We need a 24-port gigabit Ethernet switch with two SFP+ ports and a serial console on an RJ45. It's for small offices and installers, who stand it on a desk or shelf next to people, so it mustn't make a sound. Plan on 50,000 a year. It's a mid-priced product, so cost matters. Patch cords and modules go in at the front, power at the back. The shelf space is 320 mm wide, 180 mm deep and 55 mm high, counting everything that sticks out except the cords. Keep it under 1.8 kg.

Copper ports follow IEC 60603-7, with the usual 1,500 V isolation, and the module bays follow SFF-8432. It ships with our 24 V, 1.2 A adapter, which has a 5.5 x 2.1 mm barrel plug with a 9 mm grip and a thin flat cord, 3 x 1.5 mm. Installers also run it from batteries, so it should accept 10 to 30 V, either at that plug or as passive power on port 1 (pins 4 and 5 plus, 7 and 8 minus). A 20 N tug on the adapter cord mustn't unplug it. Give them an M4 earth terminal for a ring lug.

Some of these end up in unheated huts and hot cupboards, so the target is -40 to 60 °C with every port busy. People will stack other boxes on it, up to 4 kg. It should survive 60 g knocks in shipping, and it must meet the EN 55032 Class A limits for radio emissions.

## Design

## What the brief means in watts and newtons

- **Power.** I allow 6 W for the switch chip, 3 W for each of three eight-port transceivers (PHYs) and 1 W for each module. Memory, lights and converter losses bring the total to 21 W. The adapter gives 24 x 1.2 = 28.8 W. At 10 V the current is 21 / 10 = 2.1 A, so the DC jack is a 3 A type.
- **Heat.** All 21 W must leave without noise, in air of up to 60 °C.
- **Stacking.** 4 kg is about 40 N on the top panel, which must not reach the parts below.
- **Shock.** At 60 g, a heat sink of 225 g pulls on the board with 0.225 x 60 x 9.81 = 132 N.

## Fitting 27 sockets across the front

| Question | Option | Result |
|---|---|---|
| Port layout | One row at 14 mm pitch | 24 x 14 = 336 mm, over the 320 mm limit |
| | **Three blocks, two rows of four** | 185 mm across, with room for the bays and console |
| Cooling | Fan | Audible, and it wears |
| | Chips pressed against the cover | The cover slides 16 mm when fitted and would drag on the pads |
| | **Finned sinks on the board** | Silent, and independent of the cover |
| Case sheet | 1 mm aluminium | Sags about 2.5 mm under 40 N, which uses up the 2.4 mm above the sinks |
| | **1 mm steel** | Sags about 0.8 mm |

The blocks are 59 mm wide at 62.8 mm pitch. The two module cages stand on one side of them and the console jack on the other, in a case of 285 x 144 x 44 mm. Feet add 3 mm below. The shelf then leaves 8 mm of air above the warm top.

One board of 270 x 135 mm carries all the electronics. Its front edge is notched under each module latch, which must swing down to release a module. The lights, not modelled yet, sit under the same edge and show through 2 mm holes below the ports.

## Losing 21 W in silence

Both sinks are 69 mm long with 23 mm fins, which run front to back, towards the rear vents. One spans the three PHYs; the other serves the switch chip. The smaller has about 0.032 m² of fin and base surface. At 5 W/m²K its rise over the air in the case is 6 / (5 x 0.032) = 38 K.

The 8 mm fin pitch leaves gaps of 6.4 mm, so a 5.6 mm screw head fits between two fins. Ten soldered spacers hold the sinks 4 mm above the board. This clears the 2.4 mm heads of four board screws that sit under the sinks, where they support the board against the sinks' weight.

The chips are 2.2 mm high, which leaves 1.8 mm for the thermal pads. Pads of 2.4 mm are squeezed by a quarter. Through the switch chip's 23 mm pad the drop is 6 x 0.0018 / (3 x 0.000529) = 7 K.

Air passes through 338 hexagons, 3 mm across, in the rear and side walls: about 26 cm² in all. For hot cupboards, the rear wall also has a grille with four holes on a 24 mm square, where a 30 mm fan can be screwed on; neither the fan nor a connector for it is among the parts. There are 14 mm between the wall and the sink behind it.

## A top that comes off but carries a load

The tray has a floor, four walls and a 20 mm lip folded back over the ports. The fold stiffens the front wall, which has only 8.5 mm of height left above the jack windows. In return, the board has to go in tilted.

The cover lies flush with the lip across a 0.3 mm seam. Two ledges on the lip carry its front edge, and three tongues on the cover reach under the lip and stop that edge from lifting. Three M3 screws hold the rear. Their collars make the thread 2.1 mm deep, or four turns, where the bare sheet would give two.

For the load I take a strip as wide as the ledges are apart, 94 mm, over a 118 mm span: 40 x 118³ / (48 x 210,000 x 94 / 12) = 0.8 mm. The sinks are 2.4 mm below the cover.

## Keeping the plug in

A channel 3 mm deep leads the cord along the rear wall to three tabs that point up, down and up. The cord lies behind them in a 2 mm space. The DC jack's mouth is 4.5 mm behind the wall's face, and the 10 mm hole lets the 9 mm grip reach it. A thicker grip would stop at the wall and need a longer barrel.

## Closing the radio gaps

Jack blocks and cages have 0.6 mm of play in their windows. Sprung fingers bridge it above and at the sides and press on the panel. Tabs lie on the sill under the jack blocks; under the cages the gap stays open. Dimples 0.3 mm high bridge the play between the cover's flanges and the tray's side walls. Contact faces are masked from paint.

## Materials and processes

| Piece | Material | Process at 50,000 a year | What it asks of the shape |
|---|---|---|---|
| Tray | Galvanised steel DX51D, 1 mm | Progressive die; plug seat and cord opening milled; powder coat | One thickness, 1 mm inside bends, corner reliefs |
| Cover | As tray | Progressive die, powder coat | Play for two coats; shallow countersinks |
| Module cage, 2 | Nickel silver, 0.25 mm | Progressive die | Fingers, latch and legs from one strip |
| Heat sinks | Aluminium 6063-T6 | Extruded, sawn, drilled, clear anodised | Constant section, rounded roots |
| Thermal pads, 4 | Ceramic-filled silicone | Die-cut | Plain outline, round corners |
| Main board | FR4, 1.6 mm, eight layers | Etched, drilled, machine-placed, soldered | Flat parts first, tall ones after |

Jacks, module connectors, transformers, chips, spacers, standoffs, screws, the M4 stud, its nut and the feet are bought. Port 1's transformer has taps wound for 3 A.

## Order of assembly

1. Press the stud and 12 standoffs into the tray.
2. Solder chips, transformers, module connectors and spacers to the board, then the jacks and cages.
3. Lower the board tilted by 15°, slide it under the lip so that the ports enter their windows, swing it down and screw it to the standoffs.
4. Lay the pads and screw on the sinks. The board screws come first, because the sinks hide four of them.
5. Set the cover down 16 mm back, slide it forward and drive its three screws. Run the nut onto the earth stud. Stick on the feet.

## Check against the brief

| Target | Verdict |
|---|---|
| 24 copper ports, console and two SFP+ bays at the front, to their standards; adapter at the back | Met in count and layout; fit with plugs and modules to be tested |
| 320 x 180 x 55 mm | Met by the bare switch: 285 x 154.5 x 47 mm over cages, stud and feet; the 25.5 mm of depth left must hold seated modules and whatever of the plug's grip stands out past the stud, to be measured |
| Under 1.8 kg | Met: case about 0.9 kg, sinks 0.34 kg, board and other parts 0.37 kg; in all 1.6 kg, which leaves 0.2 kg for port 1's converter |
| Silent | No fan or other part that moves in use; coil whine to be tested |
| -40 to 60 °C, all ports busy | Missed at the hot end. At 60 °C I estimate 105 °C at the memory and 100 °C at the modules, past the 95 and 85 °C of industrial types. The switch chip's top reaches 60 + 38 + 7 = 105 °C plus the warming of the air in the case, still to be worked out and held against its limit. Full load suits air up to about 35 to 45 °C. At 60 °C the modules may rise only 85 - 60 = 25 K, not 40 K, and I see no cheap silent way to that. Question to the buyer, to be settled before release: may a 30 mm fan on the rear grille, with a connector on the board, run in air above 35 °C, where it would be heard, if a test shows that it cools enough? The cold end is to be tested |
| 10 to 30 V at the plug or port 1 | The 2.1 A at 10 V is within the 3 A rating of the DC jack. At port 1 an isolated converter of 90% efficiency draws 2.1 / 0.9 = 2.3 A, within the 3 A of that port's transformer. Port 1's power contacts then carry half of this each, about 1.2 A, over the 0.75 A that IEC 60603-7 allows at 60 °C: missed below 21 / 0.9 / 1.5 = 15.6 V. That port needs a jack rated for 1.2 A at 60 °C, or the buyer must be asked for a higher lowest voltage. Operation at both ends is to be tested |
| 1,500 V isolation | Missed on port 1, which is tied to the supply; the other 23 to be tested. Before release, port 1's power must come in through its own isolated converter, rated for 1,500 V, which the model still lacks; this takes board space, and its losses add heat and current at that port |
| 20 N cord tug | To be tested. A pull straight out on the tip of one tab gives 20 x 8.2 / (4 x 1² / 6) = 246 MPa, which may bend it, as DX51D guarantees no yield point. The tabs must be shortened, or cut from a steel that guarantees more |
| M4 earth terminal | Met: the stud stands 9 mm outside the wall and carries a nut, without which it couldn't hold a lug. The nut is 3.2 mm high, which leaves 5.8 mm for the lug |
| 4 kg on top | To be tested. The centre sags 0.8 mm, but the whole load over one ledge gives 40 x 5.5 / (6 x 1² / 6) = 220 MPa, which may bend it for good. The ledges must grow to 12 mm wide, which halves this |
| 60 g shocks | To be tested; the strain in the board at the large chips is the concern, to be worked out under the 132 N before release |
| EN 55032 Class A | To be tested. The weak places are the gap under the cages, the unshielded console jack and the top seam, where the tongues only just reach the lip and the ledges have 0.15 mm of play. If they leak, the cages need fingers below, the console a shielded jack and the seam more tongues, set higher so that they press on the lip |
| 50,000 a year, mid-priced | Not costed; parts, tools and labour must be priced first. Milling the tray takes about a minute each, some 830 hours a year |

design.py (build123d, millimetres) builds the pieces and their assembly, and ends with product, the parts list, where each made piece names the folder of its shop programs.

FILE: design.py
"""Fanless desktop switch: 24 gigabit ports, two SFP+ bays and a console port. The rear wall faces -y."""
from math import dist, radians, tan

from build123d import *


# Case; heights count from its underside
WIDTH, DEPTH, HEIGHT = 285, 144, 44
T, R = 1, 1  # sheet and inside bend radius
KNEE = R + T  # how far a bend reaches from an outer face
FIT, SEAM, WINDOW_FIT = 0.3, 0.5, 0.6  # cover over tray; between coated edges; round jacks and cages
CASE_X, CASE_Y = WIDTH / 2, DEPTH / 2
TRAY_X, REAR_Y = CASE_X - T - FIT, -CASE_Y + T  # outer faces of the side and rear walls
FLOOR_X, FLOOR_Y = TRAY_X - KNEE, -REAR_Y - KNEE
REAR_TOP, SIDE_TOP = HEIGHT - KNEE, HEIGHT - KNEE + FIT  # clear of the cover's bends
LIP_Y, LIP_X, EAR_INSET = CASE_Y - 20, CASE_X - T - SEAM, 0.5
FOOT_D, FOOT_H, FOOT_AT = 10, 3, [(x, y) for x in (-115, 115) for y in (-48, 52)]

# Board
BOARD_X, BOARD_REAR, BOARD_FRONT, BOARD_T = 135, -64.5, 70.5, 1.6
STANDOFF_D, STANDOFF_H = 4.2, 8
BOARD_TOP = STANDOFF_H + BOARD_T
M3, M3_CLEAR, PAN_SCREW_L = 3, 3.4, 8

# Vents and rear wall
HEX_AF, HEX_PITCH, HEX_ROW, HEX_Z = 3, 4.5, 3.9, 21.3
REAR_FIELDS, SIDE_FIELD = [(-36.1, 13), (40.1, 9)], (-11, 24)  # middle, holes in a long row
FAN_AT, FAN_PITCH, FAN_HOLE = (-87.3, 25.7), 24, 3  # seat of a 30 mm fan
GRILLE_SLOT = 3.7
GRILLE_RINGS = [(12.6, 8, 21), (7.8, 5, 33)]  # radius, slots, degrees of each
KNOCKOUT_AT, KNOCKOUT_D, KNOCKOUT_AF, KNOCKOUT_BRIDGE = [(-114.6, 20.8), (5.3, 20.8)], 16, 14, 1.3
SLIT_Z = 22.7
STUD_AT, STUD_D, STUD_L = (131.2, 7.7), 4, 10
NUT_AF, NUT_H = 7, 3.2  # it clamps the earth lug
SCREW_AT, SCREW_HEAD = [(x, 38) for x in (-122, 0, 122)], 5
SCREW_L, SCREW_HOLE, SCREW_SEAT, COLLAR_H = 4, 3.6, 4.8, 1.1  # into tapped collars of the rear wall
SCREW_PROUD = (SCREW_HEAD - SCREW_SEAT) / 2

# DC inlet: the plug's seat and the channel for the adapter's flat cord are sunk in the rear wall; their heights count from the jack's axis
DC_X, DC_AXIS, DC_BODY, DC_GAP = 117.2, 6.5, (9, 14.4, 11), 0.5
DC_Z = BOARD_TOP + DC_AXIS
CHANNEL_W, CHANNEL_FROM = 9.5, 62.5
CHANNEL_DEPTH, CHANNEL_R = 3, 0.5  # an emboss has walls of 45 degrees, and goes no deeper at this width
SEAT_D, SEAT_HOLE, SEAT_CONE = 13, 10, 120  # two embosses can't run into each other, so the seat is a shallow cut cone
DC_FACE_Y = REAR_Y + CHANNEL_DEPTH + T + DC_GAP
TAB_X, TAB_PITCH, TAB_W, TAB_SLOT, TAB_ROOT, TAB_TIP = 77.2, 8, 4, 1.2, 6.2, 2
TABS = [Location((TAB_X + i * TAB_PITCH, 0), turn) for i, turn in ((-1, 0), (0, 180), (1, 0))]  # up, down, up
EMBOSS_FROM, CORD_GAP = TAB_X + TAB_PITCH + TAB_W / 2, 1.8  # the cord passes from the emboss behind the first tab
EMBOSS_TOP = (DC_X - EMBOSS_FROM - CHANNEL_DEPTH, CHANNEL_W - 2 * CHANNEL_DEPTH)
# Round the tabs the channel's floor is lanced and stepped in from the lower rim
WEB_W, WEB_TO, WEB_SHIFT = 2 * (TAB_PITCH - TAB_SLOT) - TAB_W, EMBOSS_FROM - T, 0.9  # at its root; its end; what the step takes up
WEB_RIM = -CHANNEL_W / 2 - T / 2 * tan(radians(45 / 2))
WEB_PATH = [(-TAB_ROOT, T / 2), (WEB_RIM, T / 2), (WEB_RIM + CHANNEL_DEPTH, CHANNEL_DEPTH + T / 2), (-T, CHANNEL_DEPTH + T / 2)]

# Cover
SKIRT_Z, SKIRT_FRONT_Z, SKIRT_STEP = 32.6, 37.7, (17.5, 26)
NOTCH_W, NOTCH_TOP, NOTCH_R, SKIRT_R = 32, 40.7, 2, 1
DIMPLE_AT, DIMPLE_D = (-10, 37.5), 2.5
WALL_DIMPLES = [(y, 39.5) for y in (-45, 15, 45)]  # on the tray, under the skirts: they earth the side seams

# Top seam: cover and lip butt flush. Two narrow ledges of the lip carry the cover, and its three tongues spring up against the lip
COVER_Y, JOGGLE_ANGLE = LIP_Y - FIT, 48
TONGUE_W, TONGUE_PITCH = 6, 94
TONGUE_AT, LEDGE_AT = [i * TONGUE_PITCH for i in (-1, 0, 1)], [i * TONGUE_PITCH / 2 for i in (-1, 1)]
TONGUE_NICK = (TONGUE_W + 2 * FIT, 1.9)  # in the other piece's edge, where each steps down
TONGUE_DROP, TONGUE_CREST, TONGUE_RUN = 1.4, 13, 16
LEDGE_DROP, LEDGE_FLAT, LEDGE_RUN = T + 0.15, 5.5, 7.5  # room for two coats
LEAD_IN = 0.6

# Earthing fingers of jack blocks and cages: the crest lies in the panel, and the tip leads in
FINGER_T, FINGER_L, FINGER_PRESS, FINGER_LEAD = 0.25, 11, 0.4, 1.2
FINGER_PATH = [(-1, 0), (0, 0), (FINGER_L, WINDOW_FIT + FINGER_PRESS), (FINGER_L + FINGER_LEAD, FINGER_PRESS)]
FINGER_Y = CASE_Y - T / 2 - FINGER_L

# RJ45 jacks to IEC 60603-7
PORT_PITCH, PORT_DEPTH, PORT_OFFSET, CONTACT_PITCH = 14, 11, 2.4, 1.02
PORT_CATCH = 2.4  # from the face to the end of the latch's catch
PORT_STOP, PORT_STOP_H = 6.1, 1  # from the catch to the stops for the plug's body, and their height; its nose passes them
PORT_STEPS = [(11.9, 6.8), (6.3, 8.5), (4.06, 9.8)]  # width and height for the plug, its latch and the lever
BLOCK, BLOCK_PITCH, BLOCK_MID, BLOCK_Y = (59, 28, 25.3), 62.8, 11.2, CASE_Y + 1.2
BLOCK_X = [BLOCK_MID - i * BLOCK_PITCH for i in (-1, 0, 1)]
COLUMNS = [(1.5 - i) * PORT_PITCH for i in range(4)]
BLOCK_PORTS = [Location((x, 0, BLOCK[2] / 2), (0, turn, 0)) * Pos(0, 0, PORT_OFFSET) for x in COLUMNS for turn in (0, 180)]
SHIELD_T, SHIELD_FINGER_W, SHIELD_LIFT = FINGER_T, 3, 2  # the can stands clear of the board's tracks, for 1500 V
SHIELD_ROOF, SHIELD_SIDE = [i * PORT_PITCH / 2 for i in range(-3, 4)], [BLOCK[2] / 2 + i * PORT_PITCH / 2 for i in (-1, 0, 1)]  # the fingers' places
SILL_TAB = [(-SHIELD_T / 2, 0.3), (-SHIELD_T / 2, -0.35), (CASE_Y - T - BLOCK_Y, -WINDOW_FIT)]  # folded back under the nose
CONSOLE, CONSOLE_X, CONSOLE_WINDOW, CONSOLE_MID = (15.2, 21, 12), 115.5, (12.7, 10.8), 6
CONSOLE_PORT = Location((0, 0, CONSOLE_MID + PORT_STEPS[2][1] / 2), (0, 180, 0))
SILL = BOARD_TOP - WINDOW_FIT

# SFP+ cage to SFF-8432; y counts from its back. A module stops on the mouth, its post 2.5 and its card's edge 44.3 inside
CAGE_X, CAGE_W, CAGE_H, CAGE_L, CAGE_PROUD = (-95, -116.5), 14, 8.95, 48.8, 2.5
CAGE_Y = CASE_Y + CAGE_PROUD - CAGE_L
CAGE_T, CAGE_FLOOR_Y = FINGER_T, 13.5  # strip and bend radius; where the floor begins
CAGE_SIDE, CAGE_FLOOR_EDGE = (CAGE_W + CAGE_T) / 2, CAGE_W / 2 - 0.1
LATCH_W, LATCH_SLOT, LATCH_ROOT, LATCH_EYE, LATCH_CATCH, LATCH_LEAD, LATCH_ANGLE = 5.5, 0.5, 31, 3, CAGE_L - 2.35, 1.5, 25
LATCH_SET, LATCH_SWING = 0.65, 5.5  # it stands up into the bay and follows the module; degrees that free the post
LATCH_CREST = CAGE_T / 2 + LATCH_SET
LATCH_PATH = [(LATCH_ROOT - 1, CAGE_T / 2), (LATCH_ROOT, CAGE_T / 2), (CAGE_L - LATCH_LEAD, LATCH_CREST),
              (CAGE_L, LATCH_CREST - LATCH_LEAD * tan(radians(LATCH_ANGLE)))]
LATCH_ROOM = (7.5, 1.7)  # under the latch, in board and panel
FINGER_W, FINGER_ROOT = 1.8, FINGER_Y - CAGE_Y
ROOF_FINGERS, SIDE_FINGERS = (-4, 0, 4), (2.8, 6.6)
CAGE_VENT_D, CAGE_VENTS = 2, [(x, 7 + 7 * i) for x in (-3.5, 3.5) for i in range(4)]
LEG_W, LEG_L, LEG_HOLE = 0.7, 2.6, 1.05
WALL_LEGS = [(CAGE_SIDE, y) for y in (7.2, 17.2, 27.2, 37.2)] + [(-CAGE_SIDE, y) for y in (2.2, 12.2)]
BACK_LEGS, FLOOR_LEGS = [(x, CAGE_T / 2) for x in (-4.8, 4.8)], [(x, y) for x in (-5.4, 5.4) for y in (22.2, 32.2, 42.2)]
SOCKET, SOCKET_Y, SOCKET_SLOT = (11.2, 7.4, 5.4), 6.3, (9.4, 6, 1.3)
MODULE_CARD_Z, SOCKET_LEAD = 2.75, 0.4  # the card's middle over a module's underside; the slot's lead-in
SOCKET_CARD_Z = CAGE_T + MODULE_CARD_Z  # the module rests on the cage's floor

# Lights and reset button, under the board's front edge
LED_Z, LED_HOLE, LED_PAIR = 6.4, 2, 6
PORT_LEDS = [b + c + side * LED_PAIR / 2 for b in BLOCK_X for c in COLUMNS for side in (1, -1)]
CAGE_LEDS, STATUS_LEDS, RESET_AT = [x - 10 for x in CAGE_X], [112, 119], (128, 7.1)

# Parts on the board
MAGNETICS, MAGNETICS_Y = (26, 26, 11), 27
MAGNETICS_AT = [(b + side * PORT_PITCH, MAGNETICS_Y) for b in BLOCK_X for side in (1, -1)]
PHY, PHY_Y, PHY_PITCH, ASIC, ASIC_AT, CHIP_H = 17, -21.5, 48, 23, (-104, -16), 2.2
PHY_AT = [(BLOCK_MID - i * PHY_PITCH, PHY_Y) for i in (-1, 0, 1)]
PAD_T, PAD_R, SPACER_D, SPACER_H, SPACER_HOLE = 2.4, 1, 6, 4, 4.4  # the pads are squeezed by a quarter
FIN_T, FIN_PITCH, FIN_H, FIN_R, SINK_BASE, SINK_L = 1.6, 8, 23, 0.4, 4, 69
LONG_SINK = dict(fins=18, holes=[(x, y) for x in (-24, 24) for y in (-24, 24)] + [(-64, 0), (64, 0)])
LONG_SINK_AT, SMALL_SINK_AT = (BLOCK_MID, PHY_Y), (-96, PHY_Y)
SMALL_SINK = dict(fins=9, holes=[(ASIC_AT[0] - SMALL_SINK_AT[0] + x, ASIC_AT[1] - SMALL_SINK_AT[1] + y) for x in (-12, 12) for y in (-20, 20)])
SPACER_AT = [(a + x, b + y) for (a, b), sink in ((LONG_SINK_AT, LONG_SINK), (SMALL_SINK_AT, SMALL_SINK)) for x, y in sink["holes"]]
MOUNT_AT = [(x, y) for x in (-130, BLOCK_MID - BLOCK_PITCH / 2, BLOCK_MID + BLOCK_PITCH / 2, 130) for y in (-60.5, 38)]
MOUNT_AT += [(BLOCK_MID + s * PHY_PITCH / 2, PHY_Y) for s in (-1, 1)] + [(-68, -10), (-88, -46)]  # under the sinks, whose weight would flex the board

# Pins of the through-hole parts, as (hole, places)
# A port has the usual two staggered rows of 8P8C; the upper port's lie behind the lower's, and run the other way
BLOCK_PINS = (0.9, [(c + way * (3.5 - k) * CONTACT_PITCH, y - k % 2 * 1.78) for c in COLUMNS for way, y in ((1, -17), (-1, -23.35)) for k in range(8)])
BLOCK_LEGS = (1.6, [(-29, -5), (29, -5)])
CONSOLE_PEGS = (3.2, [(x, -10.8) for x in (-5.715, 5.715)])
CONSOLE_PINS = (0.9, [((3.5 - k) * 1.27, CONSOLE_PEGS[1][0][1] - 6.35 - k % 2 * 2.54) for k in range(8)])
# The transformers are surface-mounted; their lands lie in a lane for each pair, and follow no one maker's catalogue
LANES, LINE_ROWS, CHIP_ROWS = (4.5, 1.5, -1.5, -4.5), (12, 10.5, 9, 6.2, 4.7, 3.2), [1.7 * i - 12 for i in range(6)]
MAGNETICS_LANDS = ((0.8, 0.8), [(c + x, y) for rows in (LINE_ROWS, CHIP_ROWS) for c in COLUMNS[1:3] for x in LANES for y in rows])
DC_PINS = (1.6, [(0, 13.7), (0, 7.7), (4.7, 10.7)])  # as the PJ-102A
CAGE_PINS, SOCKET_PEGS = (LEG_HOLE, WALL_LEGS + BACK_LEGS + FLOOR_LEGS), (1.55, [(-4.8, 0), (4.8, 0)])
BLOCK_AT, CAGE_AT = [(x, BLOCK_Y) for x in BLOCK_X], [(x, CAGE_Y) for x in CAGE_X]
SOCKET_AT = [(x, CAGE_Y + SOCKET_Y) for x in CAGE_X]
CONSOLE_AT, DC_AT = (CONSOLE_X, CASE_Y - T - FIT), (DC_X, DC_FACE_Y)

UP = (Align.CENTER, Align.CENTER, Align.MIN)
DOWN = (Align.CENTER, Align.CENTER, Align.MAX)
STAND = (Align.CENTER, Align.MIN)
REAR = Plane.XZ.offset(-REAR_Y)  # the rear wall's outer face; its normal points out


def slab(xs, ys, zs, mode=Mode.ADD):
    """A box between pairs of coordinates."""
    with Locations(tuple(sum(pair) / 2 for pair in (xs, ys, zs))):
        Box(*(abs(b - a) for a, b in (xs, ys, zs)), mode=mode)


def folded(plane, path, width, t=T, r=R):
    """Sheet that follows a path through its middle, with a bend at every corner."""
    with BuildPart() as sheet:
        with BuildSketch(plane):
            with BuildLine():
                FilletPolyline(path, radius=r + t / 2)
            trace(line_width=t)
        extrude(amount=width / 2, both=True, dir=plane.z_dir)
    return sheet.part


def joggle(drop):
    """The path of a strip that steps down, from the middle of the sheet at its root."""
    start = 0.1 + (R + T / 2) * tan(radians(JOGGLE_ANGLE / 2))
    return [(0, 0), (start, 0), (start + drop / tan(radians(JOGGLE_ANGLE)), -drop)]


TONGUE_PATH = joggle(TONGUE_DROP) + [(TONGUE_CREST, -T), (TONGUE_RUN, -T - LEAD_IN)]
LEDGE_PATH = joggle(LEDGE_DROP) + [(LEDGE_FLAT, -LEDGE_DROP), (LEDGE_RUN, -LEDGE_DROP - LEAD_IN)]


def vent_field(middle, count):
    """Five staggered rows of hexagons."""
    with BuildSketch() as field:
        for row in range(-2, 3):
            with Locations((middle, HEX_Z + row * HEX_ROW)), GridLocations(HEX_PITCH, 0, count - 1 + row % 2, 1):
                RegularPolygon(HEX_AF / 2, 6, major_radius=False, rotation=30)
    return field.sketch


def grille():
    with BuildSketch() as slots:
        for radius, count, sweep in GRILLE_RINGS:
            with PolarLocations(0, count):
                SlotArc(Edge.make_circle(radius, start_angle=270 - sweep / 2, end_angle=270 + sweep / 2), GRILLE_SLOT)
        with GridLocations(FAN_PITCH, FAN_PITCH, 2, 2):
            Circle(FAN_HOLE / 2)
    return slots.sketch


def knockout():
    """Two slots round a blank with two flats, which hangs on two bridges."""
    with BuildSketch() as blank:
        Circle(KNOCKOUT_D / 2 - T)
        Rectangle(KNOCKOUT_AF - 2 * T, KNOCKOUT_D, mode=Mode.INTERSECT)
    with BuildSketch() as slots:
        Circle(KNOCKOUT_D / 2)
        Rectangle(KNOCKOUT_AF, KNOCKOUT_D, mode=Mode.INTERSECT)
        Rectangle(KNOCKOUT_D, KNOCKOUT_BRIDGE + 2 * T)
        add(blank.sketch, mode=Mode.SUBTRACT)
        Rectangle(KNOCKOUT_D, KNOCKOUT_BRIDGE, mode=Mode.SUBTRACT)
    return slots.sketch


def tab_slots():
    """A slot round each cord tab; the tabs stay in the wall's plane."""
    side, root, middle = (TAB_W + TAB_SLOT) / 2, TAB_SLOT / 2 - TAB_ROOT, TAB_TIP - TAB_W / 2
    with BuildLine() as path:
        Line((side, root), (side, middle))
        CenterArc((0, middle), side, 0, 180)
        Line((-side, middle), (-side, root))
    with BuildSketch() as slots:
        with Locations(TABS):
            SlotArc(path.wire(), TAB_SLOT)
    return slots.sketch


def channel_mouth(end):
    """The channel from its round end, between the tabs."""
    with BuildSketch() as mouth:
        with Locations((end, 0)):
            SlotOverall(2 * (end - CHANNEL_FROM), CHANNEL_W)
            Rectangle(end - CHANNEL_FROM, CHANNEL_W, align=(Align.MIN, Align.CENTER), mode=Mode.SUBTRACT)
        with Locations(TABS), Locations((0, -TAB_ROOT)):
            SlotOverall(2 * (TAB_ROOT + TAB_TIP), TAB_W, rotation=90, mode=Mode.SUBTRACT)
    return mouth.sketch


def cord_web():
    """The channel's floor that winds round the tabs, and the slope on which it hangs."""
    with BuildPart() as web:
        add(folded(Plane((TAB_X, 0, 0), x_dir=(0, 1, 0), z_dir=(-1, 0, 0)), WEB_PATH, WEB_W))
        with Locations(Location((TAB_X, WEB_RIM, -T / 2), (-45, 0, 0))), Locations((0, -WEB_RIM)):
            Cylinder(TAB_W / 2 + TAB_SLOT, 4 * T, mode=Mode.SUBTRACT)
        with BuildSketch(Plane((0, -WEB_SHIFT, -CHANNEL_DEPTH))):
            add(channel_mouth(WEB_TO))
            add(tab_slots(), mode=Mode.SUBTRACT)
            with Locations((TAB_X, WEB_PATH[-1][0] + WEB_SHIFT)):
                Rectangle(WEB_W + TAB_SLOT, CHANNEL_W, align=(Align.CENTER, Align.MAX), mode=Mode.SUBTRACT)
        extrude(amount=-T)
    return web.part


def cord_channel():
    """Presses the channel into the rear wall, opens it toward the tabs, and seats the plug at its end."""
    wall = REAR.shift_origin((0, REAR_Y, DC_Z))
    with BuildPart(mode=Mode.PRIVATE) as emboss:
        with BuildSketch(), Locations((DC_X - EMBOSS_TOP[0] / 2, 0)):
            RectangleRounded(EMBOSS_TOP[0] + 2 * CHANNEL_DEPTH, CHANNEL_W, CHANNEL_R + CHANNEL_DEPTH)
        extrude(amount=-CHANNEL_DEPTH, taper=45)
    add(wall.offset(-T) * emboss.part)
    add(wall * emboss.part, mode=Mode.SUBTRACT)
    with BuildSketch(mode=Mode.PRIVATE) as window:
        add([channel_mouth(EMBOSS_FROM + CORD_GAP), tab_slots()])
        with Locations((TAB_X, -TAB_ROOT)):
            Rectangle(WEB_W, TAB_ROOT - CHANNEL_W / 2, align=STAND)
    extrude(wall * window.sketch, amount=CHANNEL_DEPTH + T, dir=(0, 1, 0), mode=Mode.SUBTRACT)
    add(wall * cord_web())
    with Locations(wall * Pos(DC_X, 0)):
        CounterSinkHole(SEAT_HOLE / 2, SEAT_D / 2, CHANNEL_DEPTH + T, SEAT_CONE)


def dimples(places):
    """Contact dimples that bridge the play between cover and tray; each place lies on the hollow face, and looks into the sheet."""
    for inset, mode in ((T, Mode.ADD), (0, Mode.SUBTRACT)):
        with Locations(places), Locations((0, 0, inset)):
            Cone(DIMPLE_D / 2 + FIT, DIMPLE_D / 2, FIT, align=UP, mode=mode)


def rear_holes():
    with BuildSketch() as holes:
        for field in REAR_FIELDS:
            add(vent_field(*field))
        add(Pos(FAN_AT) * grille())
        add([Pos(at) * knockout() for at in KNOCKOUT_AT])
        with Locations(STUD_AT):
            Circle(STUD_D / 2)
        with Locations((TRAY_X, SLIT_Z)):
            SlotOverall(2 * KNEE, T)
    return holes.sketch


def front_holes():
    with BuildSketch() as holes:
        with Locations([(x, SILL) for x in BLOCK_X]):
            Rectangle(BLOCK[0] + 2 * WINDOW_FIT, BLOCK[2] + 2 * WINDOW_FIT, align=STAND)
        with Locations((CONSOLE_X, BOARD_TOP + CONSOLE_MID)):
            Rectangle(*CONSOLE_WINDOW)
        with Locations([(x, SILL) for x in CAGE_X]):
            Rectangle(CAGE_W + 2 * (CAGE_T + WINDOW_FIT), CAGE_H + 2 * (CAGE_T + WINDOW_FIT), align=STAND)
        with Locations([(x, BOARD_TOP - LATCH_ROOM[1]) for x in CAGE_X]):
            Rectangle(*LATCH_ROOM, align=STAND)
        with Locations([(x, LED_Z) for x in PORT_LEDS + CAGE_LEDS + STATUS_LEDS] + [RESET_AT]):
            Circle(LED_HOLE / 2)
    return holes.sketch

def make_tray():
    rear, front, side, ear = REAR_Y + T / 2, CASE_Y - T / 2, TRAY_X - T / 2, CASE_X - T / 2
    with BuildPart() as tray:
        # Rear wall, floor, front wall and lip; side walls; ears round the front corners
        add(folded(Plane.YZ, [(rear, REAR_TOP), (rear, T / 2), (front, T / 2), (front, HEIGHT - T / 2), (LIP_Y, HEIGHT - T / 2)], 2 * FLOOR_X))
        add(folded(Plane.XZ, [(-side, SIDE_TOP), (-side, T / 2), (side, T / 2), (side, SIDE_TOP)], 2 * FLOOR_Y))
        add(folded(Plane.XY.offset(HEIGHT / 2), [(-ear, LIP_Y), (-ear, front), (ear, front), (ear, LIP_Y)], HEIGHT - 2 * KNEE))
        # Past the reliefs the flanges widen and close the corners
        slab((-TRAY_X, TRAY_X), (REAR_Y, REAR_Y + T), (KNEE, REAR_TOP))
        slab((-LIP_X, LIP_X), (LIP_Y, CASE_Y - KNEE), (HEIGHT - T, HEIGHT))
        for s in (-1, 1):
            slab((s * (TRAY_X - T), s * TRAY_X), (REAR_Y + T + FIT, FLOOR_Y), (KNEE, SIDE_TOP))
            slab((s * (CASE_X - T), s * CASE_X), (LIP_Y, CASE_Y - KNEE), (EAR_INSET, HEIGHT - EAR_INSET))
        # For the cover: dimples, nicks and ledges in the lip, and tapped collars for its screws
        dimples([Location((s * (TRAY_X - T), *at), (0, 90 * s, 0)) for s in (-1, 1) for at in WALL_DIMPLES])
        with Locations([(x, LIP_Y, HEIGHT) for x in TONGUE_AT]):
            Box(*TONGUE_NICK, T, align=(Align.CENTER, Align.MIN, Align.MAX), mode=Mode.SUBTRACT)
        for x in LEDGE_AT:
            add(folded(Plane((x, LIP_Y, HEIGHT - T / 2), x_dir=(0, -1, 0), z_dir=(-1, 0, 0)), LEDGE_PATH, TONGUE_W))
        with Locations([REAR * Pos(at) for at in SCREW_AT]):
            Cylinder((M3 + T) / 2, T + COLLAR_H, align=DOWN)
            Cylinder(M3 / 2, T + COLLAR_H, align=DOWN, mode=Mode.SUBTRACT)
        cord_channel()
        # Vents, windows and clinch holes
        extrude(REAR * rear_holes(), amount=T, dir=(0, 1, 0), mode=Mode.SUBTRACT)
        extrude(Plane.XZ.offset(-CASE_Y) * front_holes(), amount=T, dir=(0, -1, 0), mode=Mode.SUBTRACT)
        for s in (-1, 1):
            extrude(Plane.YZ.offset(s * TRAY_X) * vent_field(*SIDE_FIELD), amount=T, dir=(-s, 0, 0), mode=Mode.SUBTRACT)
        with Locations(MOUNT_AT):
            Cylinder(STANDOFF_D / 2, T, align=UP, mode=Mode.SUBTRACT)
    return tray.part


def rear_skirt():
    """The cover's rear flange, notched round the grille."""
    with BuildSketch() as skirt:
        with Locations((0, SKIRT_Z)):
            Rectangle(WIDTH, HEIGHT - KNEE - SKIRT_Z, align=STAND)
        with Locations((FAN_AT[0], SKIRT_Z)):
            Rectangle(NOTCH_W, NOTCH_TOP - SKIRT_Z, align=STAND, mode=Mode.SUBTRACT)
        fillet([v for v in skirt.vertices() if abs(v.X - FAN_AT[0]) < NOTCH_W], NOTCH_R)
        fillet([v for v in skirt.vertices().group_by(Axis.Y)[0] if abs(v.X) > CASE_X - T], SKIRT_R)
    return skirt.sketch


def side_skirt():
    """A side flange of the cover, shallower toward the front."""
    back, front = REAR_Y + SEAM, COVER_Y
    with BuildSketch() as skirt:
        Polygon((back, SKIRT_Z), (SKIRT_STEP[0], SKIRT_Z), (SKIRT_STEP[1], SKIRT_FRONT_Z), (front, SKIRT_FRONT_Z),
                (front, HEIGHT - KNEE), (back, HEIGHT - KNEE), align=None)
    return skirt.sketch


def make_cover():
    top, rear, side, back = HEIGHT - T / 2, -CASE_Y + T / 2, CASE_X - T / 2, -CASE_Y + KNEE
    with BuildPart() as cover:
        add(folded(Plane.YZ, [(rear, NOTCH_TOP), (rear, top), (COVER_Y, top)], WIDTH - 2 * KNEE))
        add(folded(Plane.XZ.offset(-(back + COVER_Y) / 2), [(-side, NOTCH_TOP), (-side, top), (side, top), (side, NOTCH_TOP)], COVER_Y - back))
        extrude(REAR * rear_skirt(), amount=T, dir=(0, -1, 0))
        for s in (-1, 1):
            extrude(Plane.YZ.offset(s * CASE_X) * side_skirt(), amount=T, dir=(-s, 0, 0))
        dimples([Location((s * CASE_X, *DIMPLE_AT), (0, -90 * s, 0)) for s in (-1, 1)])
        # Nicks for the tray's ledges; the tongues step down under its lip
        with Locations([(x, COVER_Y, HEIGHT) for x in LEDGE_AT]):
            Box(*TONGUE_NICK, T, align=(Align.CENTER, Align.MAX, Align.MAX), mode=Mode.SUBTRACT)
        for x in TONGUE_AT:
            add(folded(Plane((x, COVER_Y, top), x_dir=(0, 1, 0), z_dir=(1, 0, 0)), TONGUE_PATH, TONGUE_W))
        with Locations([REAR.offset(T) * Pos(at) for at in SCREW_AT]):
            CounterSinkHole(SCREW_HOLE / 2, SCREW_SEAT / 2, T, 90)
    return cover.part


def board_outline():
    """The board, notched under the cages' latches."""
    with BuildSketch() as outline:
        with Locations((0, BOARD_REAR)):
            Rectangle(2 * BOARD_X, BOARD_FRONT - BOARD_REAR, align=STAND)
        with Locations([(x, CAGE_Y + LATCH_PATH[0][0]) for x in CAGE_X]):
            Rectangle(LATCH_ROOM[0], CAGE_L, align=STAND, mode=Mode.SUBTRACT)
        fillet(outline.vertices(), 1)
    return outline.sketch


def make_board():
    # The RJ45 jacks' signal leads and their holes are left undrawn
    drilled = [(BLOCK_AT, BLOCK_LEGS), ([CONSOLE_AT], CONSOLE_PEGS), ([DC_AT], DC_PINS), (CAGE_AT, CAGE_PINS), (SOCKET_AT, SOCKET_PEGS),
               (MOUNT_AT, (M3_CLEAR, [(0, 0)])), (SPACER_AT, (SPACER_HOLE, [(0, 0)]))]
    holes = [Pos(a + x, b + y) * Wire.make_circle(hole / 2) for parts, (hole, places) in drilled for a, b in parts for x, y in places]
    with BuildPart() as board:
        extrude(Face(board_outline().wire(), holes), amount=BOARD_T)
    return board.part


def lance(root, along, out, width, length, rise):
    """A tab in thin strip, cut on three sides and turned outward at its root."""
    with Locations(Plane(root, x_dir=along, z_dir=out)):
        Box(length, width, CAGE_T, align=(Align.MIN, Align.CENTER, Align.CENTER), mode=Mode.SUBTRACT)
        with Locations(Rot(0, -rise, 0)):
            Box(length, width, CAGE_T, align=(Align.MIN, Align.CENTER, Align.CENTER))
        Cylinder(CAGE_T / 2, width, rotation=(90, 0, 0))


def fingers(y, width, roof, along, side, heights):
    """Earthing fingers, lanced from the roof and both walls of a can."""
    roots = [Plane((x, y, roof), x_dir=(0, 1, 0), z_dir=(1, 0, 0)) for x in along]
    roots += [Plane((s * side, y, z), x_dir=(0, 1, 0), z_dir=(0, 0, -s)) for s in (-1, 1) for z in heights]
    with Locations(roots):
        Box(sum(map(dist, FINGER_PATH[1:], FINGER_PATH[2:])), FINGER_T, width, align=(Align.MIN, Align.CENTER, Align.CENTER), mode=Mode.SUBTRACT)
        add(folded(Plane.XY, FINGER_PATH, width, FINGER_T, FINGER_T))


def make_cage():
    t, side, roof, wall = CAGE_T, CAGE_SIDE, CAGE_H + 1.5 * CAGE_T, CAGE_W / 2
    with BuildPart() as cage:
        # Roof and walls; the floor folds under from one wall; the back folds down from the roof
        add(folded(Plane.XZ.offset(-t - CAGE_L / 2), [(-side, 2 * t), (-side, roof), (side, roof), (side, 0)], CAGE_L - 2 * t, t, t))
        slab((-wall - t, -wall), (2 * t, CAGE_FLOOR_Y - 2 * t), (0, 2 * t))
        add(folded(Plane.XZ.offset(-(CAGE_FLOOR_Y + CAGE_L) / 2), [(-side, roof / 2), (-side, t / 2), (CAGE_FLOOR_EDGE, t / 2)], CAGE_L - CAGE_FLOOR_Y, t, t))
        add(folded(Plane.YZ, [(t / 2, 0), (t / 2, roof), (CAGE_FLOOR_Y, roof)], CAGE_W - 2 * t, t, t))
        # Latch: a tongue with a lead-in, and an eye for the module's post
        slab((-LATCH_W / 2 - LATCH_SLOT, LATCH_W / 2 + LATCH_SLOT), (LATCH_PATH[0][0], CAGE_L), (0, t), Mode.SUBTRACT)
        add(folded(Plane.YZ, LATCH_PATH, LATCH_W, t, t))
        slab((-LATCH_EYE / 2, LATCH_EYE / 2), (LATCH_CATCH - LATCH_EYE, LATCH_CATCH), (0, t + LATCH_SET), Mode.SUBTRACT)
        fingers(FINGER_ROOT, FINGER_W, roof, ROOF_FINGERS, side, SIDE_FINGERS)
        # Solder legs and vents
        for at in FLOOR_LEGS:
            lance((*at, t / 2), (0, -1, 0), (0, 0, -1), LEG_W, LEG_L, 90)
        with Locations(WALL_LEGS):
            Box(t, LEG_W, LEG_L, align=DOWN)
        with Locations(BACK_LEGS):
            Box(LEG_W, t, LEG_L, align=DOWN)
        with Locations([(*at, roof) for at in CAGE_VENTS]):
            Cylinder(CAGE_VENT_D / 2, t, mode=Mode.SUBTRACT)
    return cage.part


def sink_profile(fins):
    with BuildSketch() as profile:
        Rectangle((fins - 1) * FIN_PITCH + FIN_T, SINK_BASE, align=STAND)
        with GridLocations(FIN_PITCH, 0, fins, 1):
            Rectangle(FIN_T, SINK_BASE + FIN_H, align=STAND)
        fillet(profile.vertices(), FIN_R)
    return profile.sketch


def make_sink(fins, holes):
    with BuildPart() as sink:
        extrude(Plane.XZ * sink_profile(fins), amount=SINK_L / 2, both=True)
        with Locations(holes):
            Cylinder(M3_CLEAR / 2, SINK_BASE, align=UP, mode=Mode.SUBTRACT)
    return sink.part


def make_long_sink():
    return make_sink(**LONG_SINK)


def make_small_sink():
    return make_sink(**SMALL_SINK)


def make_pad(size):
    with BuildPart() as pad:
        with BuildSketch():
            RectangleRounded(size, size, PAD_R)
        extrude(amount=PAD_T)
    return pad.part


def pins(hole, places):
    """Leads that stand through the board's holes."""
    with Locations(places):
        Box(0.6 * hole, 0.6 * hole, BOARD_T + 1, align=DOWN)


def port():
    """The room in an RJ45 jack, latch up: a stepped mouth, a catch for the latch behind it, and a stop for the plug's body in each upper corner."""
    (plug_w, plug_h), (latch_w, _), (_, lever_h) = PORT_STEPS
    with BuildPart() as room:
        for width, height in PORT_STEPS:
            slab((-width / 2, width / 2), (-PORT_DEPTH, 0), (0, height))
        slab((-latch_w / 2, latch_w / 2), (-PORT_DEPTH, -PORT_CATCH), (0, lever_h))
        for s in (-1, 1):
            slab((s * latch_w / 2, s * plug_w / 2), (-PORT_DEPTH, -PORT_CATCH - PORT_STOP), (plug_h - PORT_STOP_H, plug_h), Mode.SUBTRACT)
    return room.part


def contacts():
    """The eight sprung wires of a port: fast in its floor, and bent back to rise into the plug's way."""
    tip, tail = 0.4 - PORT_DEPTH, -0.5 - PORT_DEPTH
    with BuildPart() as comb:
        with BuildSketch(Plane.YZ):
            Polygon((tip, 2.5), (-1.5, -0.5), (-1.5, -0.9), (tail, -0.9), (tail, -0.6), (-2.3, -0.6), (tip, 2.15), align=None)
        wire = extrude(amount=0.23, both=True, mode=Mode.PRIVATE)
        with GridLocations(CONTACT_PITCH, 0, 8, 1):
            add(wire)
    return comb.part


def make_block_contacts():
    with BuildPart() as wires:
        with Locations(BLOCK_PORTS):
            add(contacts())
    return wires.part


def block_housing():
    with BuildPart() as housing:
        with Locations((0, -BLOCK[1] / 2)):
            Box(BLOCK[0] - 2 * SHIELD_T, BLOCK[1] - 2 * SHIELD_T, BLOCK[2] - SHIELD_T, align=UP)
    return housing.part


def make_block():
    """RJ45 block, two rows of four, latches outward; the origin lies under the middle of its face."""
    with BuildPart() as block:
        add(block_housing())
        with Locations(BLOCK_PORTS):
            add([port(), contacts()], mode=Mode.SUBTRACT)
    return block.part


def make_shield():
    """The can round a block: earthed by two legs, by fingers that press on the panel, and by tabs that lie on its sill."""
    with BuildPart() as shield:
        Box(*BLOCK, align=(Align.CENTER, Align.MAX, Align.MIN))
        add(block_housing(), mode=Mode.SUBTRACT)
        with Locations(BLOCK_PORTS):
            add(port(), mode=Mode.SUBTRACT)
        leg, half = BLOCK_LEGS[1][0][1], BLOCK_LEGS[0] / 2
        for ys in ((-BLOCK[1], leg - half), (leg + half, -SHIELD_T)):
            slab((-BLOCK[0], BLOCK[0]), ys, (0, SHIELD_LIFT), Mode.SUBTRACT)
        fingers(FINGER_Y - BLOCK_Y, SHIELD_FINGER_W, BLOCK[2] - SHIELD_T / 2, SHIELD_ROOF, (BLOCK[0] - SHIELD_T) / 2, SHIELD_SIDE)
        with Locations([(x, 0) for x in SHIELD_ROOF]):
            add(folded(Plane.YZ, SILL_TAB, SHIELD_FINGER_W, SHIELD_T, SHIELD_T))
        pins(*BLOCK_LEGS)
    return shield.part


def make_console():
    with BuildPart() as jack:
        Box(*CONSOLE, align=(Align.CENTER, Align.MAX, Align.MIN))
        with Locations(CONSOLE_PORT):
            add([port(), contacts()], mode=Mode.SUBTRACT)
        pins(*CONSOLE_PEGS)
    return jack.part


def make_socket():
    """20-way SFP+ connector for a card 9.2 x 1."""
    with BuildPart() as socket:
        Box(*SOCKET, align=UP)
        with Locations((0, (SOCKET[1] - SOCKET_SLOT[1]) / 2, SOCKET_CARD_Z)):
            Box(*SOCKET_SLOT, mode=Mode.SUBTRACT)
        chamfer(socket.faces().sort_by(Axis.Y)[-1].inner_wires()[0].edges(), SOCKET_LEAD)
        pins(*SOCKET_PEGS)
    return socket.part


def make_dc_jack():
    """Barrel jack for a plug of 5.5 x 2.1."""
    with BuildPart() as jack:
        Box(*DC_BODY, align=(Align.CENTER, Align.MIN, Align.MIN))
        with Locations(Location((0, 0, DC_AXIS), (-90, 0, 0))):
            Cylinder(3.15, 9, align=UP, mode=Mode.SUBTRACT)
            with Locations((0, 0, 1)):
                Cylinder(1, 8, align=UP)
        pins(*DC_PINS)
    return jack.part


def make_magnetics():
    with BuildPart() as module:
        Box(*MAGNETICS, align=UP)
    return module.part


def make_chip(size):
    with BuildPart() as chip:
        Box(size, size, CHIP_H, align=UP)
    return chip.part


def make_spacer():
    with BuildPart() as spacer:
        Cylinder(SPACER_D / 2, SPACER_H, align=UP)
        Cylinder(SPACER_HOLE / 2 - 0.1, 1.4, align=DOWN)
        Hole(M3 / 2)
    return spacer.part


def make_standoff():
    with BuildPart() as standoff:
        Cylinder(STANDOFF_D / 2, STANDOFF_H, align=UP)
        Hole(M3 / 2)
    return standoff.part


def make_stud():
    with BuildPart() as stud:
        Cylinder(STUD_D / 2, STUD_L, align=UP)
        chamfer(stud.edges().sort_by(Axis.Z)[-1], 0.45)
    return stud.part


def make_earth_nut():
    with BuildPart() as nut:
        with BuildSketch():
            RegularPolygon(NUT_AF / 2, 6, major_radius=False)
        extrude(amount=NUT_H)
        Hole(STUD_D / 2)
    return nut.part


def cross_recess(z):
    with Locations(Pos(0, 0, z)), PolarLocations(0, 2, angular_range=180):
        Box(2.8, 0.7, 0.9, align=DOWN, mode=Mode.SUBTRACT)


def make_cover_screw():
    with BuildPart() as screw:
        Cone(M3 / 2, SCREW_HEAD / 2, (SCREW_HEAD - M3) / 2, align=DOWN)
        Cylinder(M3 / 2, SCREW_L, align=DOWN)
        cross_recess(0)
    return screw.part


def make_pan_screw():
    with BuildPart() as screw:
        Cylinder(2.8, 2.4, align=UP)
        fillet(screw.edges().sort_by(Axis.Z)[-1], 1.2)
        Cylinder(M3 / 2, PAN_SCREW_L, align=DOWN)
        cross_recess(2.4)
    return screw.part


def make_foot():
    with BuildPart() as foot:
        Cone(FOOT_D / 2 - 0.8, FOOT_D / 2, FOOT_H, align=DOWN)
    return foot.part


if __name__ == "__main__":
    case = Pos(0, 0, FOOT_H)

    def on_board(at, z=0):
        return case * Pos(*at, BOARD_TOP + z)

    block, cage, socket, magnetics, phy, phy_pad = make_block(), make_cage(), make_socket(), make_magnetics(), make_chip(PHY), make_pad(PHY)
    standoff, spacer, foot, cover_screw = make_standoff(), make_spacer(), make_foot(), make_cover_screw()
    pan_screw, block_contacts, shield = make_pan_screw(), make_block_contacts(), make_shield()

    assembly = Compound(children=[
        case * make_tray(),  # Tray-1
        case * make_cover(),  # Cover-1
        *[case * REAR.offset(T + SCREW_PROUD).location * Pos(at) * cover_screw for at in SCREW_AT],  # Cover screw
        case * REAR.offset(-T).location * Pos(STUD_AT) * make_stud(),  # Earth stud-1
        case * REAR.location * Pos(STUD_AT) * make_earth_nut(),  # Earth nut-1
        *[case * Pos(at) * standoff for at in MOUNT_AT],  # Standoff
        *[case * Pos(at) * foot for at in FOOT_AT],  # Foot
        on_board((0, 0), -BOARD_T) * make_board(),  # Main board-1
        *[on_board(at) * pan_screw for at in MOUNT_AT],  # Board screw
        *[on_board(at) * block for at in BLOCK_AT],  # RJ45 block
        *[on_board(at) * shield for at in BLOCK_AT],  # RJ45 shield
        *[on_board(at) * block_contacts for at in BLOCK_AT],  # RJ45 contacts
        on_board(CONSOLE_AT) * make_console(),  # Console jack-1
        on_board(CONSOLE_AT) * CONSOLE_PORT * contacts(),  # Console contacts-1
        *[on_board(at) * cage for at in CAGE_AT],  # SFP cage
        *[on_board(at) * socket for at in SOCKET_AT],  # SFP connector
        on_board(DC_AT) * make_dc_jack(),  # DC jack-1
        on_board(MAGNETICS_AT[0]) * make_magnetics(),  # PoE transformer-1
        *[on_board(at) * magnetics for at in MAGNETICS_AT[1:]],  # Transformer
        *[on_board(at) * phy for at in PHY_AT],  # PHY chip
        on_board(ASIC_AT) * make_chip(ASIC),  # Switch chip-1
        *[on_board(at, SPACER_H - PAD_T) * phy_pad for at in PHY_AT],  # PHY pad
        on_board(ASIC_AT, SPACER_H - PAD_T) * make_pad(ASIC),  # Switch pad-1
        *[on_board(at) * spacer for at in SPACER_AT],  # Spacer
        on_board(LONG_SINK_AT, SPACER_H) * make_long_sink(),  # Long heat sink-1
        on_board(SMALL_SINK_AT, SPACER_H) * make_small_sink(),  # Small heat sink-1
        *[on_board(at, SPACER_H + SINK_BASE) * pan_screw for at in SPACER_AT],  # Sink screw
    ])

    def copies(name, count):
        return [f"{name}-{i + 1}" for i in range(count)]

    def put(names, way=(0, 0, 1), travel=40):
        return {"put": names, "from": way, "travel": travel}

    standoffs, feet, spacers = copies("Standoff", len(MOUNT_AT)), copies("Foot", len(FOOT_AT)), copies("Spacer", len(SPACER_AT))
    reflowed = copies("PHY chip", 3) + ["Switch chip-1", "PoE transformer-1"] + copies("Transformer", 5) + copies("SFP connector", 2) + spacers
    inserted = copies("RJ45 block", 3) + copies("RJ45 shield", 3) + copies("SFP cage", 2) + ["Console jack-1", "DC jack-1"]
    tilt, pivot_z = 15, 21  # the board slides in under the lip, and swings down about the middle of the port windows
    product = {
        "name": "24-port gigabit desktop switch with two SFP+ bays",
        "yearly": 50000,
        "pieces": {
            "Tray": {"folder": "tray", "material": "galvanised steel DX51D", "finish": "white paint"},
            "Cover": {"folder": "cover", "material": "galvanised steel DX51D", "finish": "white paint"},
            "Main board": {"folder": "board", "material": "FR4", "finish": "green plastic"},  # solder mask
            "SFP cage": {"folder": "cage", "material": "nickel silver", "finish": "nickel silver", "flexible": True},  # only latch and fingers spring
            "Long heat sink": {"folder": "long_sink", "material": "aluminium 6063-T6", "finish": "aluminium"},  # both sinks are clear anodised
            "Small heat sink": {"folder": "small_sink", "material": "aluminium 6063-T6", "finish": "aluminium"},
            # Thermal pads of soft, ceramic-filled silicone, 3 W/mK
            "PHY pad": {"folder": "phy_pad", "material": "silicone", "finish": "grey rubber"},
            "Switch pad": {"folder": "switch_pad", "material": "silicone", "finish": "grey rubber"},
            "Cover screw": {"bought": "countersunk chassis screw M3x4, head 5, cross recess", "material": "steel", "finish": "zinc steel", "grams": 0.3,
                            "threads": [{"male": True, "d": M3, "pitch": 0.5, "from": [0, 0, -T], "to": [0, 0, -SCREW_L]}]},
            # Stud and standoffs are drawn without their flush clinch heads
            "Earth stud": {"bought": "STUD M4x10"},
            "Earth nut": {"bought": "hexagon nut M4, 7 across flats", "material": "steel", "finish": "zinc steel", "grams": 0.8,
                          "threads": [{"male": False, "d": STUD_D, "pitch": 0.7, "from": [0, 0, 0], "to": [0, 0, NUT_H]}]},
            "Standoff": {"bought": "STANDOFF M3x8"},
            "Foot": {"bought": "FOOT 10x3"},
            "Board screw": {"bought": "ISO7045 M3x8"},
            "Sink screw": {"bought": "ISO7045 M3x8"},
            "Spacer": {"bought": "solder-in spacer M3 x 4, tinned", "material": "steel", "finish": "tin", "grams": 0.8,
                       "threads": [{"male": False, "d": M3, "pitch": 0.5, "from": [0, 0, SPACER_H], "to": [0, 0, -1.4]}]},
            "RJ45 block": {"bought": "shielded RJ45 jack block 2 x 4, 8P8C", "material": "PBT-GF30 V0", "finish": "black plastic", "grams": 28},
            "RJ45 shield": {"bought": "shielded RJ45 jack block 2 x 4, 8P8C", "material": "brass", "finish": "nickel", "grams": 10, "flexible": True},  # only its fingers spring
            "RJ45 contacts": {"bought": "shielded RJ45 jack block 2 x 4, 8P8C", "material": "phosphor bronze", "finish": "gold", "grams": 2},
            "Console contacts": {"bought": "RJ45 jack 8P8C", "material": "phosphor bronze", "finish": "gold", "grams": 0.2},
            "Console jack": {"bought": "RJ45 jack 8P8C", "material": "PBT-GF30 V0", "finish": "black plastic", "grams": 3},
            "SFP connector": {"bought": "SFP+ connector, 20 contacts at 0.8", "material": "PBT-GF30 V0", "finish": "black plastic", "grams": 1},
            "DC jack": {"bought": "DC barrel jack 5.5 x 2.1, 30 V 3 A, board mount", "material": "PBT-GF30 V0", "finish": "black plastic", "grams": 2},
            "Transformer": {"bought": "four-port 1000BASE-T transformer module, 1500 V", "material": "bakelite", "finish": "black plastic", "grams": 12},
            "PoE transformer": {"bought": "four-port 1000BASE-T transformer module, 1500 V, one port's taps wound for 3 A", "material": "bakelite",
                                "finish": "black plastic", "grams": 13},
            "PHY chip": {"bought": "eight-port gigabit PHY chip, BGA 17 x 17, 3 W", "material": "bakelite", "finish": "black plastic", "grams": 1.2},
            "Switch chip": {"bought": "switch chip with processor, BGA 23 x 23, 6 W", "material": "bakelite", "finish": "black plastic", "grams": 2.5},
        },
        "bodies": {"case": ["Tray-1"]},
        # Stud and standoffs clinch themselves into the sheet, and the pads cling to the sinks by their own tack
        "joins": [[c, "Tray-1", "press"] for c in standoffs + ["Earth stud-1"]] + [[c, "Tray-1", "glue"] for c in feet]
        + [[c, "Main board-1", "solder"] for c in reflowed + inserted]
        + [[c, "Long heat sink-1", "glue"] for c in copies("PHY pad", 3)] + [["Switch pad-1", "Small heat sink-1", "glue"]],
        # A module's bail presses each latch down; the modules are sold apart
        "limbs": [{"name": f"latch {i + 1}", "of": c, "box": [[-LATCH_W / 2 - 0.1, LATCH_ROOT, -1], [LATCH_W / 2 + 0.1, CAGE_L + 1, 1.5]],
                   "at": [CAGE_X[i], CAGE_Y + LATCH_ROOT, FOOT_H + BOARD_TOP + CAGE_T / 2], "axis": [-1, 0, 0], "range": [0, LATCH_SWING]} for i, c in enumerate(copies("SFP cage", 2))],
        "order": [
            put(["Tray-1"]), put(["Earth stud-1"], (0, 1, 0), 15), put(standoffs, (0, 0, -1), 12),
            {"group": "board", "steps": [
                put(["Main board-1"]), put(reflowed), put(inserted + copies("RJ45 contacts", 3) + ["Console contacts-1"])]},
            {"put": ["@board"], "turn": {"at": [0, CASE_Y - T, FOOT_H + pivot_z], "axis": [-1, 0, 0], "angle": tilt},
             "path": [[0, -7, -0.4], [0, -28, 28 * tan(radians(tilt + 1))], [0, 0, 60]]},
            put(copies("Board screw", len(MOUNT_AT))), put(copies("PHY pad", 3) + ["Switch pad-1"]),
            put(["Long heat sink-1", "Small heat sink-1"]), put(copies("Sink screw", len(SPACER_AT))),
            {"put": ["Cover-1"], "path": [[0, -TONGUE_RUN, 0], [0, 0, 30]]},
            put(copies("Cover screw", 3), (0, -1, 0), 15), put(["Earth nut-1"], (0, -1, 0), 15), put(feet, (0, 0, -1), 10)],
        "carries": [{"on": ["Cover-1"], "newtons": 50}],  # a hand, or other units stacked on it
        "show": [{"light": True, "seconds": 2}, {"move": {"latch 1": LATCH_SWING, "latch 2": LATCH_SWING}, "seconds": 1.5},
                 {"move": {"latch 1": 0, "latch 2": 0}, "seconds": 1}, {"light": True, "seconds": 1.5}],
        "spec": {"size": [WIDTH, None, HEIGHT + FOOT_H], "grams": 1600, "volts": 24, "watts": 21, "amps": {"DC jack-1": 2.1},  # it takes 10 to 30 V, and these amps at 10
                 "swap": {"pull": [0, 1, 0], "grip": "Tray-1", "tools": False},  # drawn off its shelf as a whole
                 "mates": [["RJ45 block-1", "RJ45 jack"], ["Console jack-1", "RJ45 jack"], ["SFP cage-1", "SFP cage"], ["Earth stud-1", "M4"],
                           ["DC jack-1", "barrel plug 5.5 x 2.1"]]},
    }
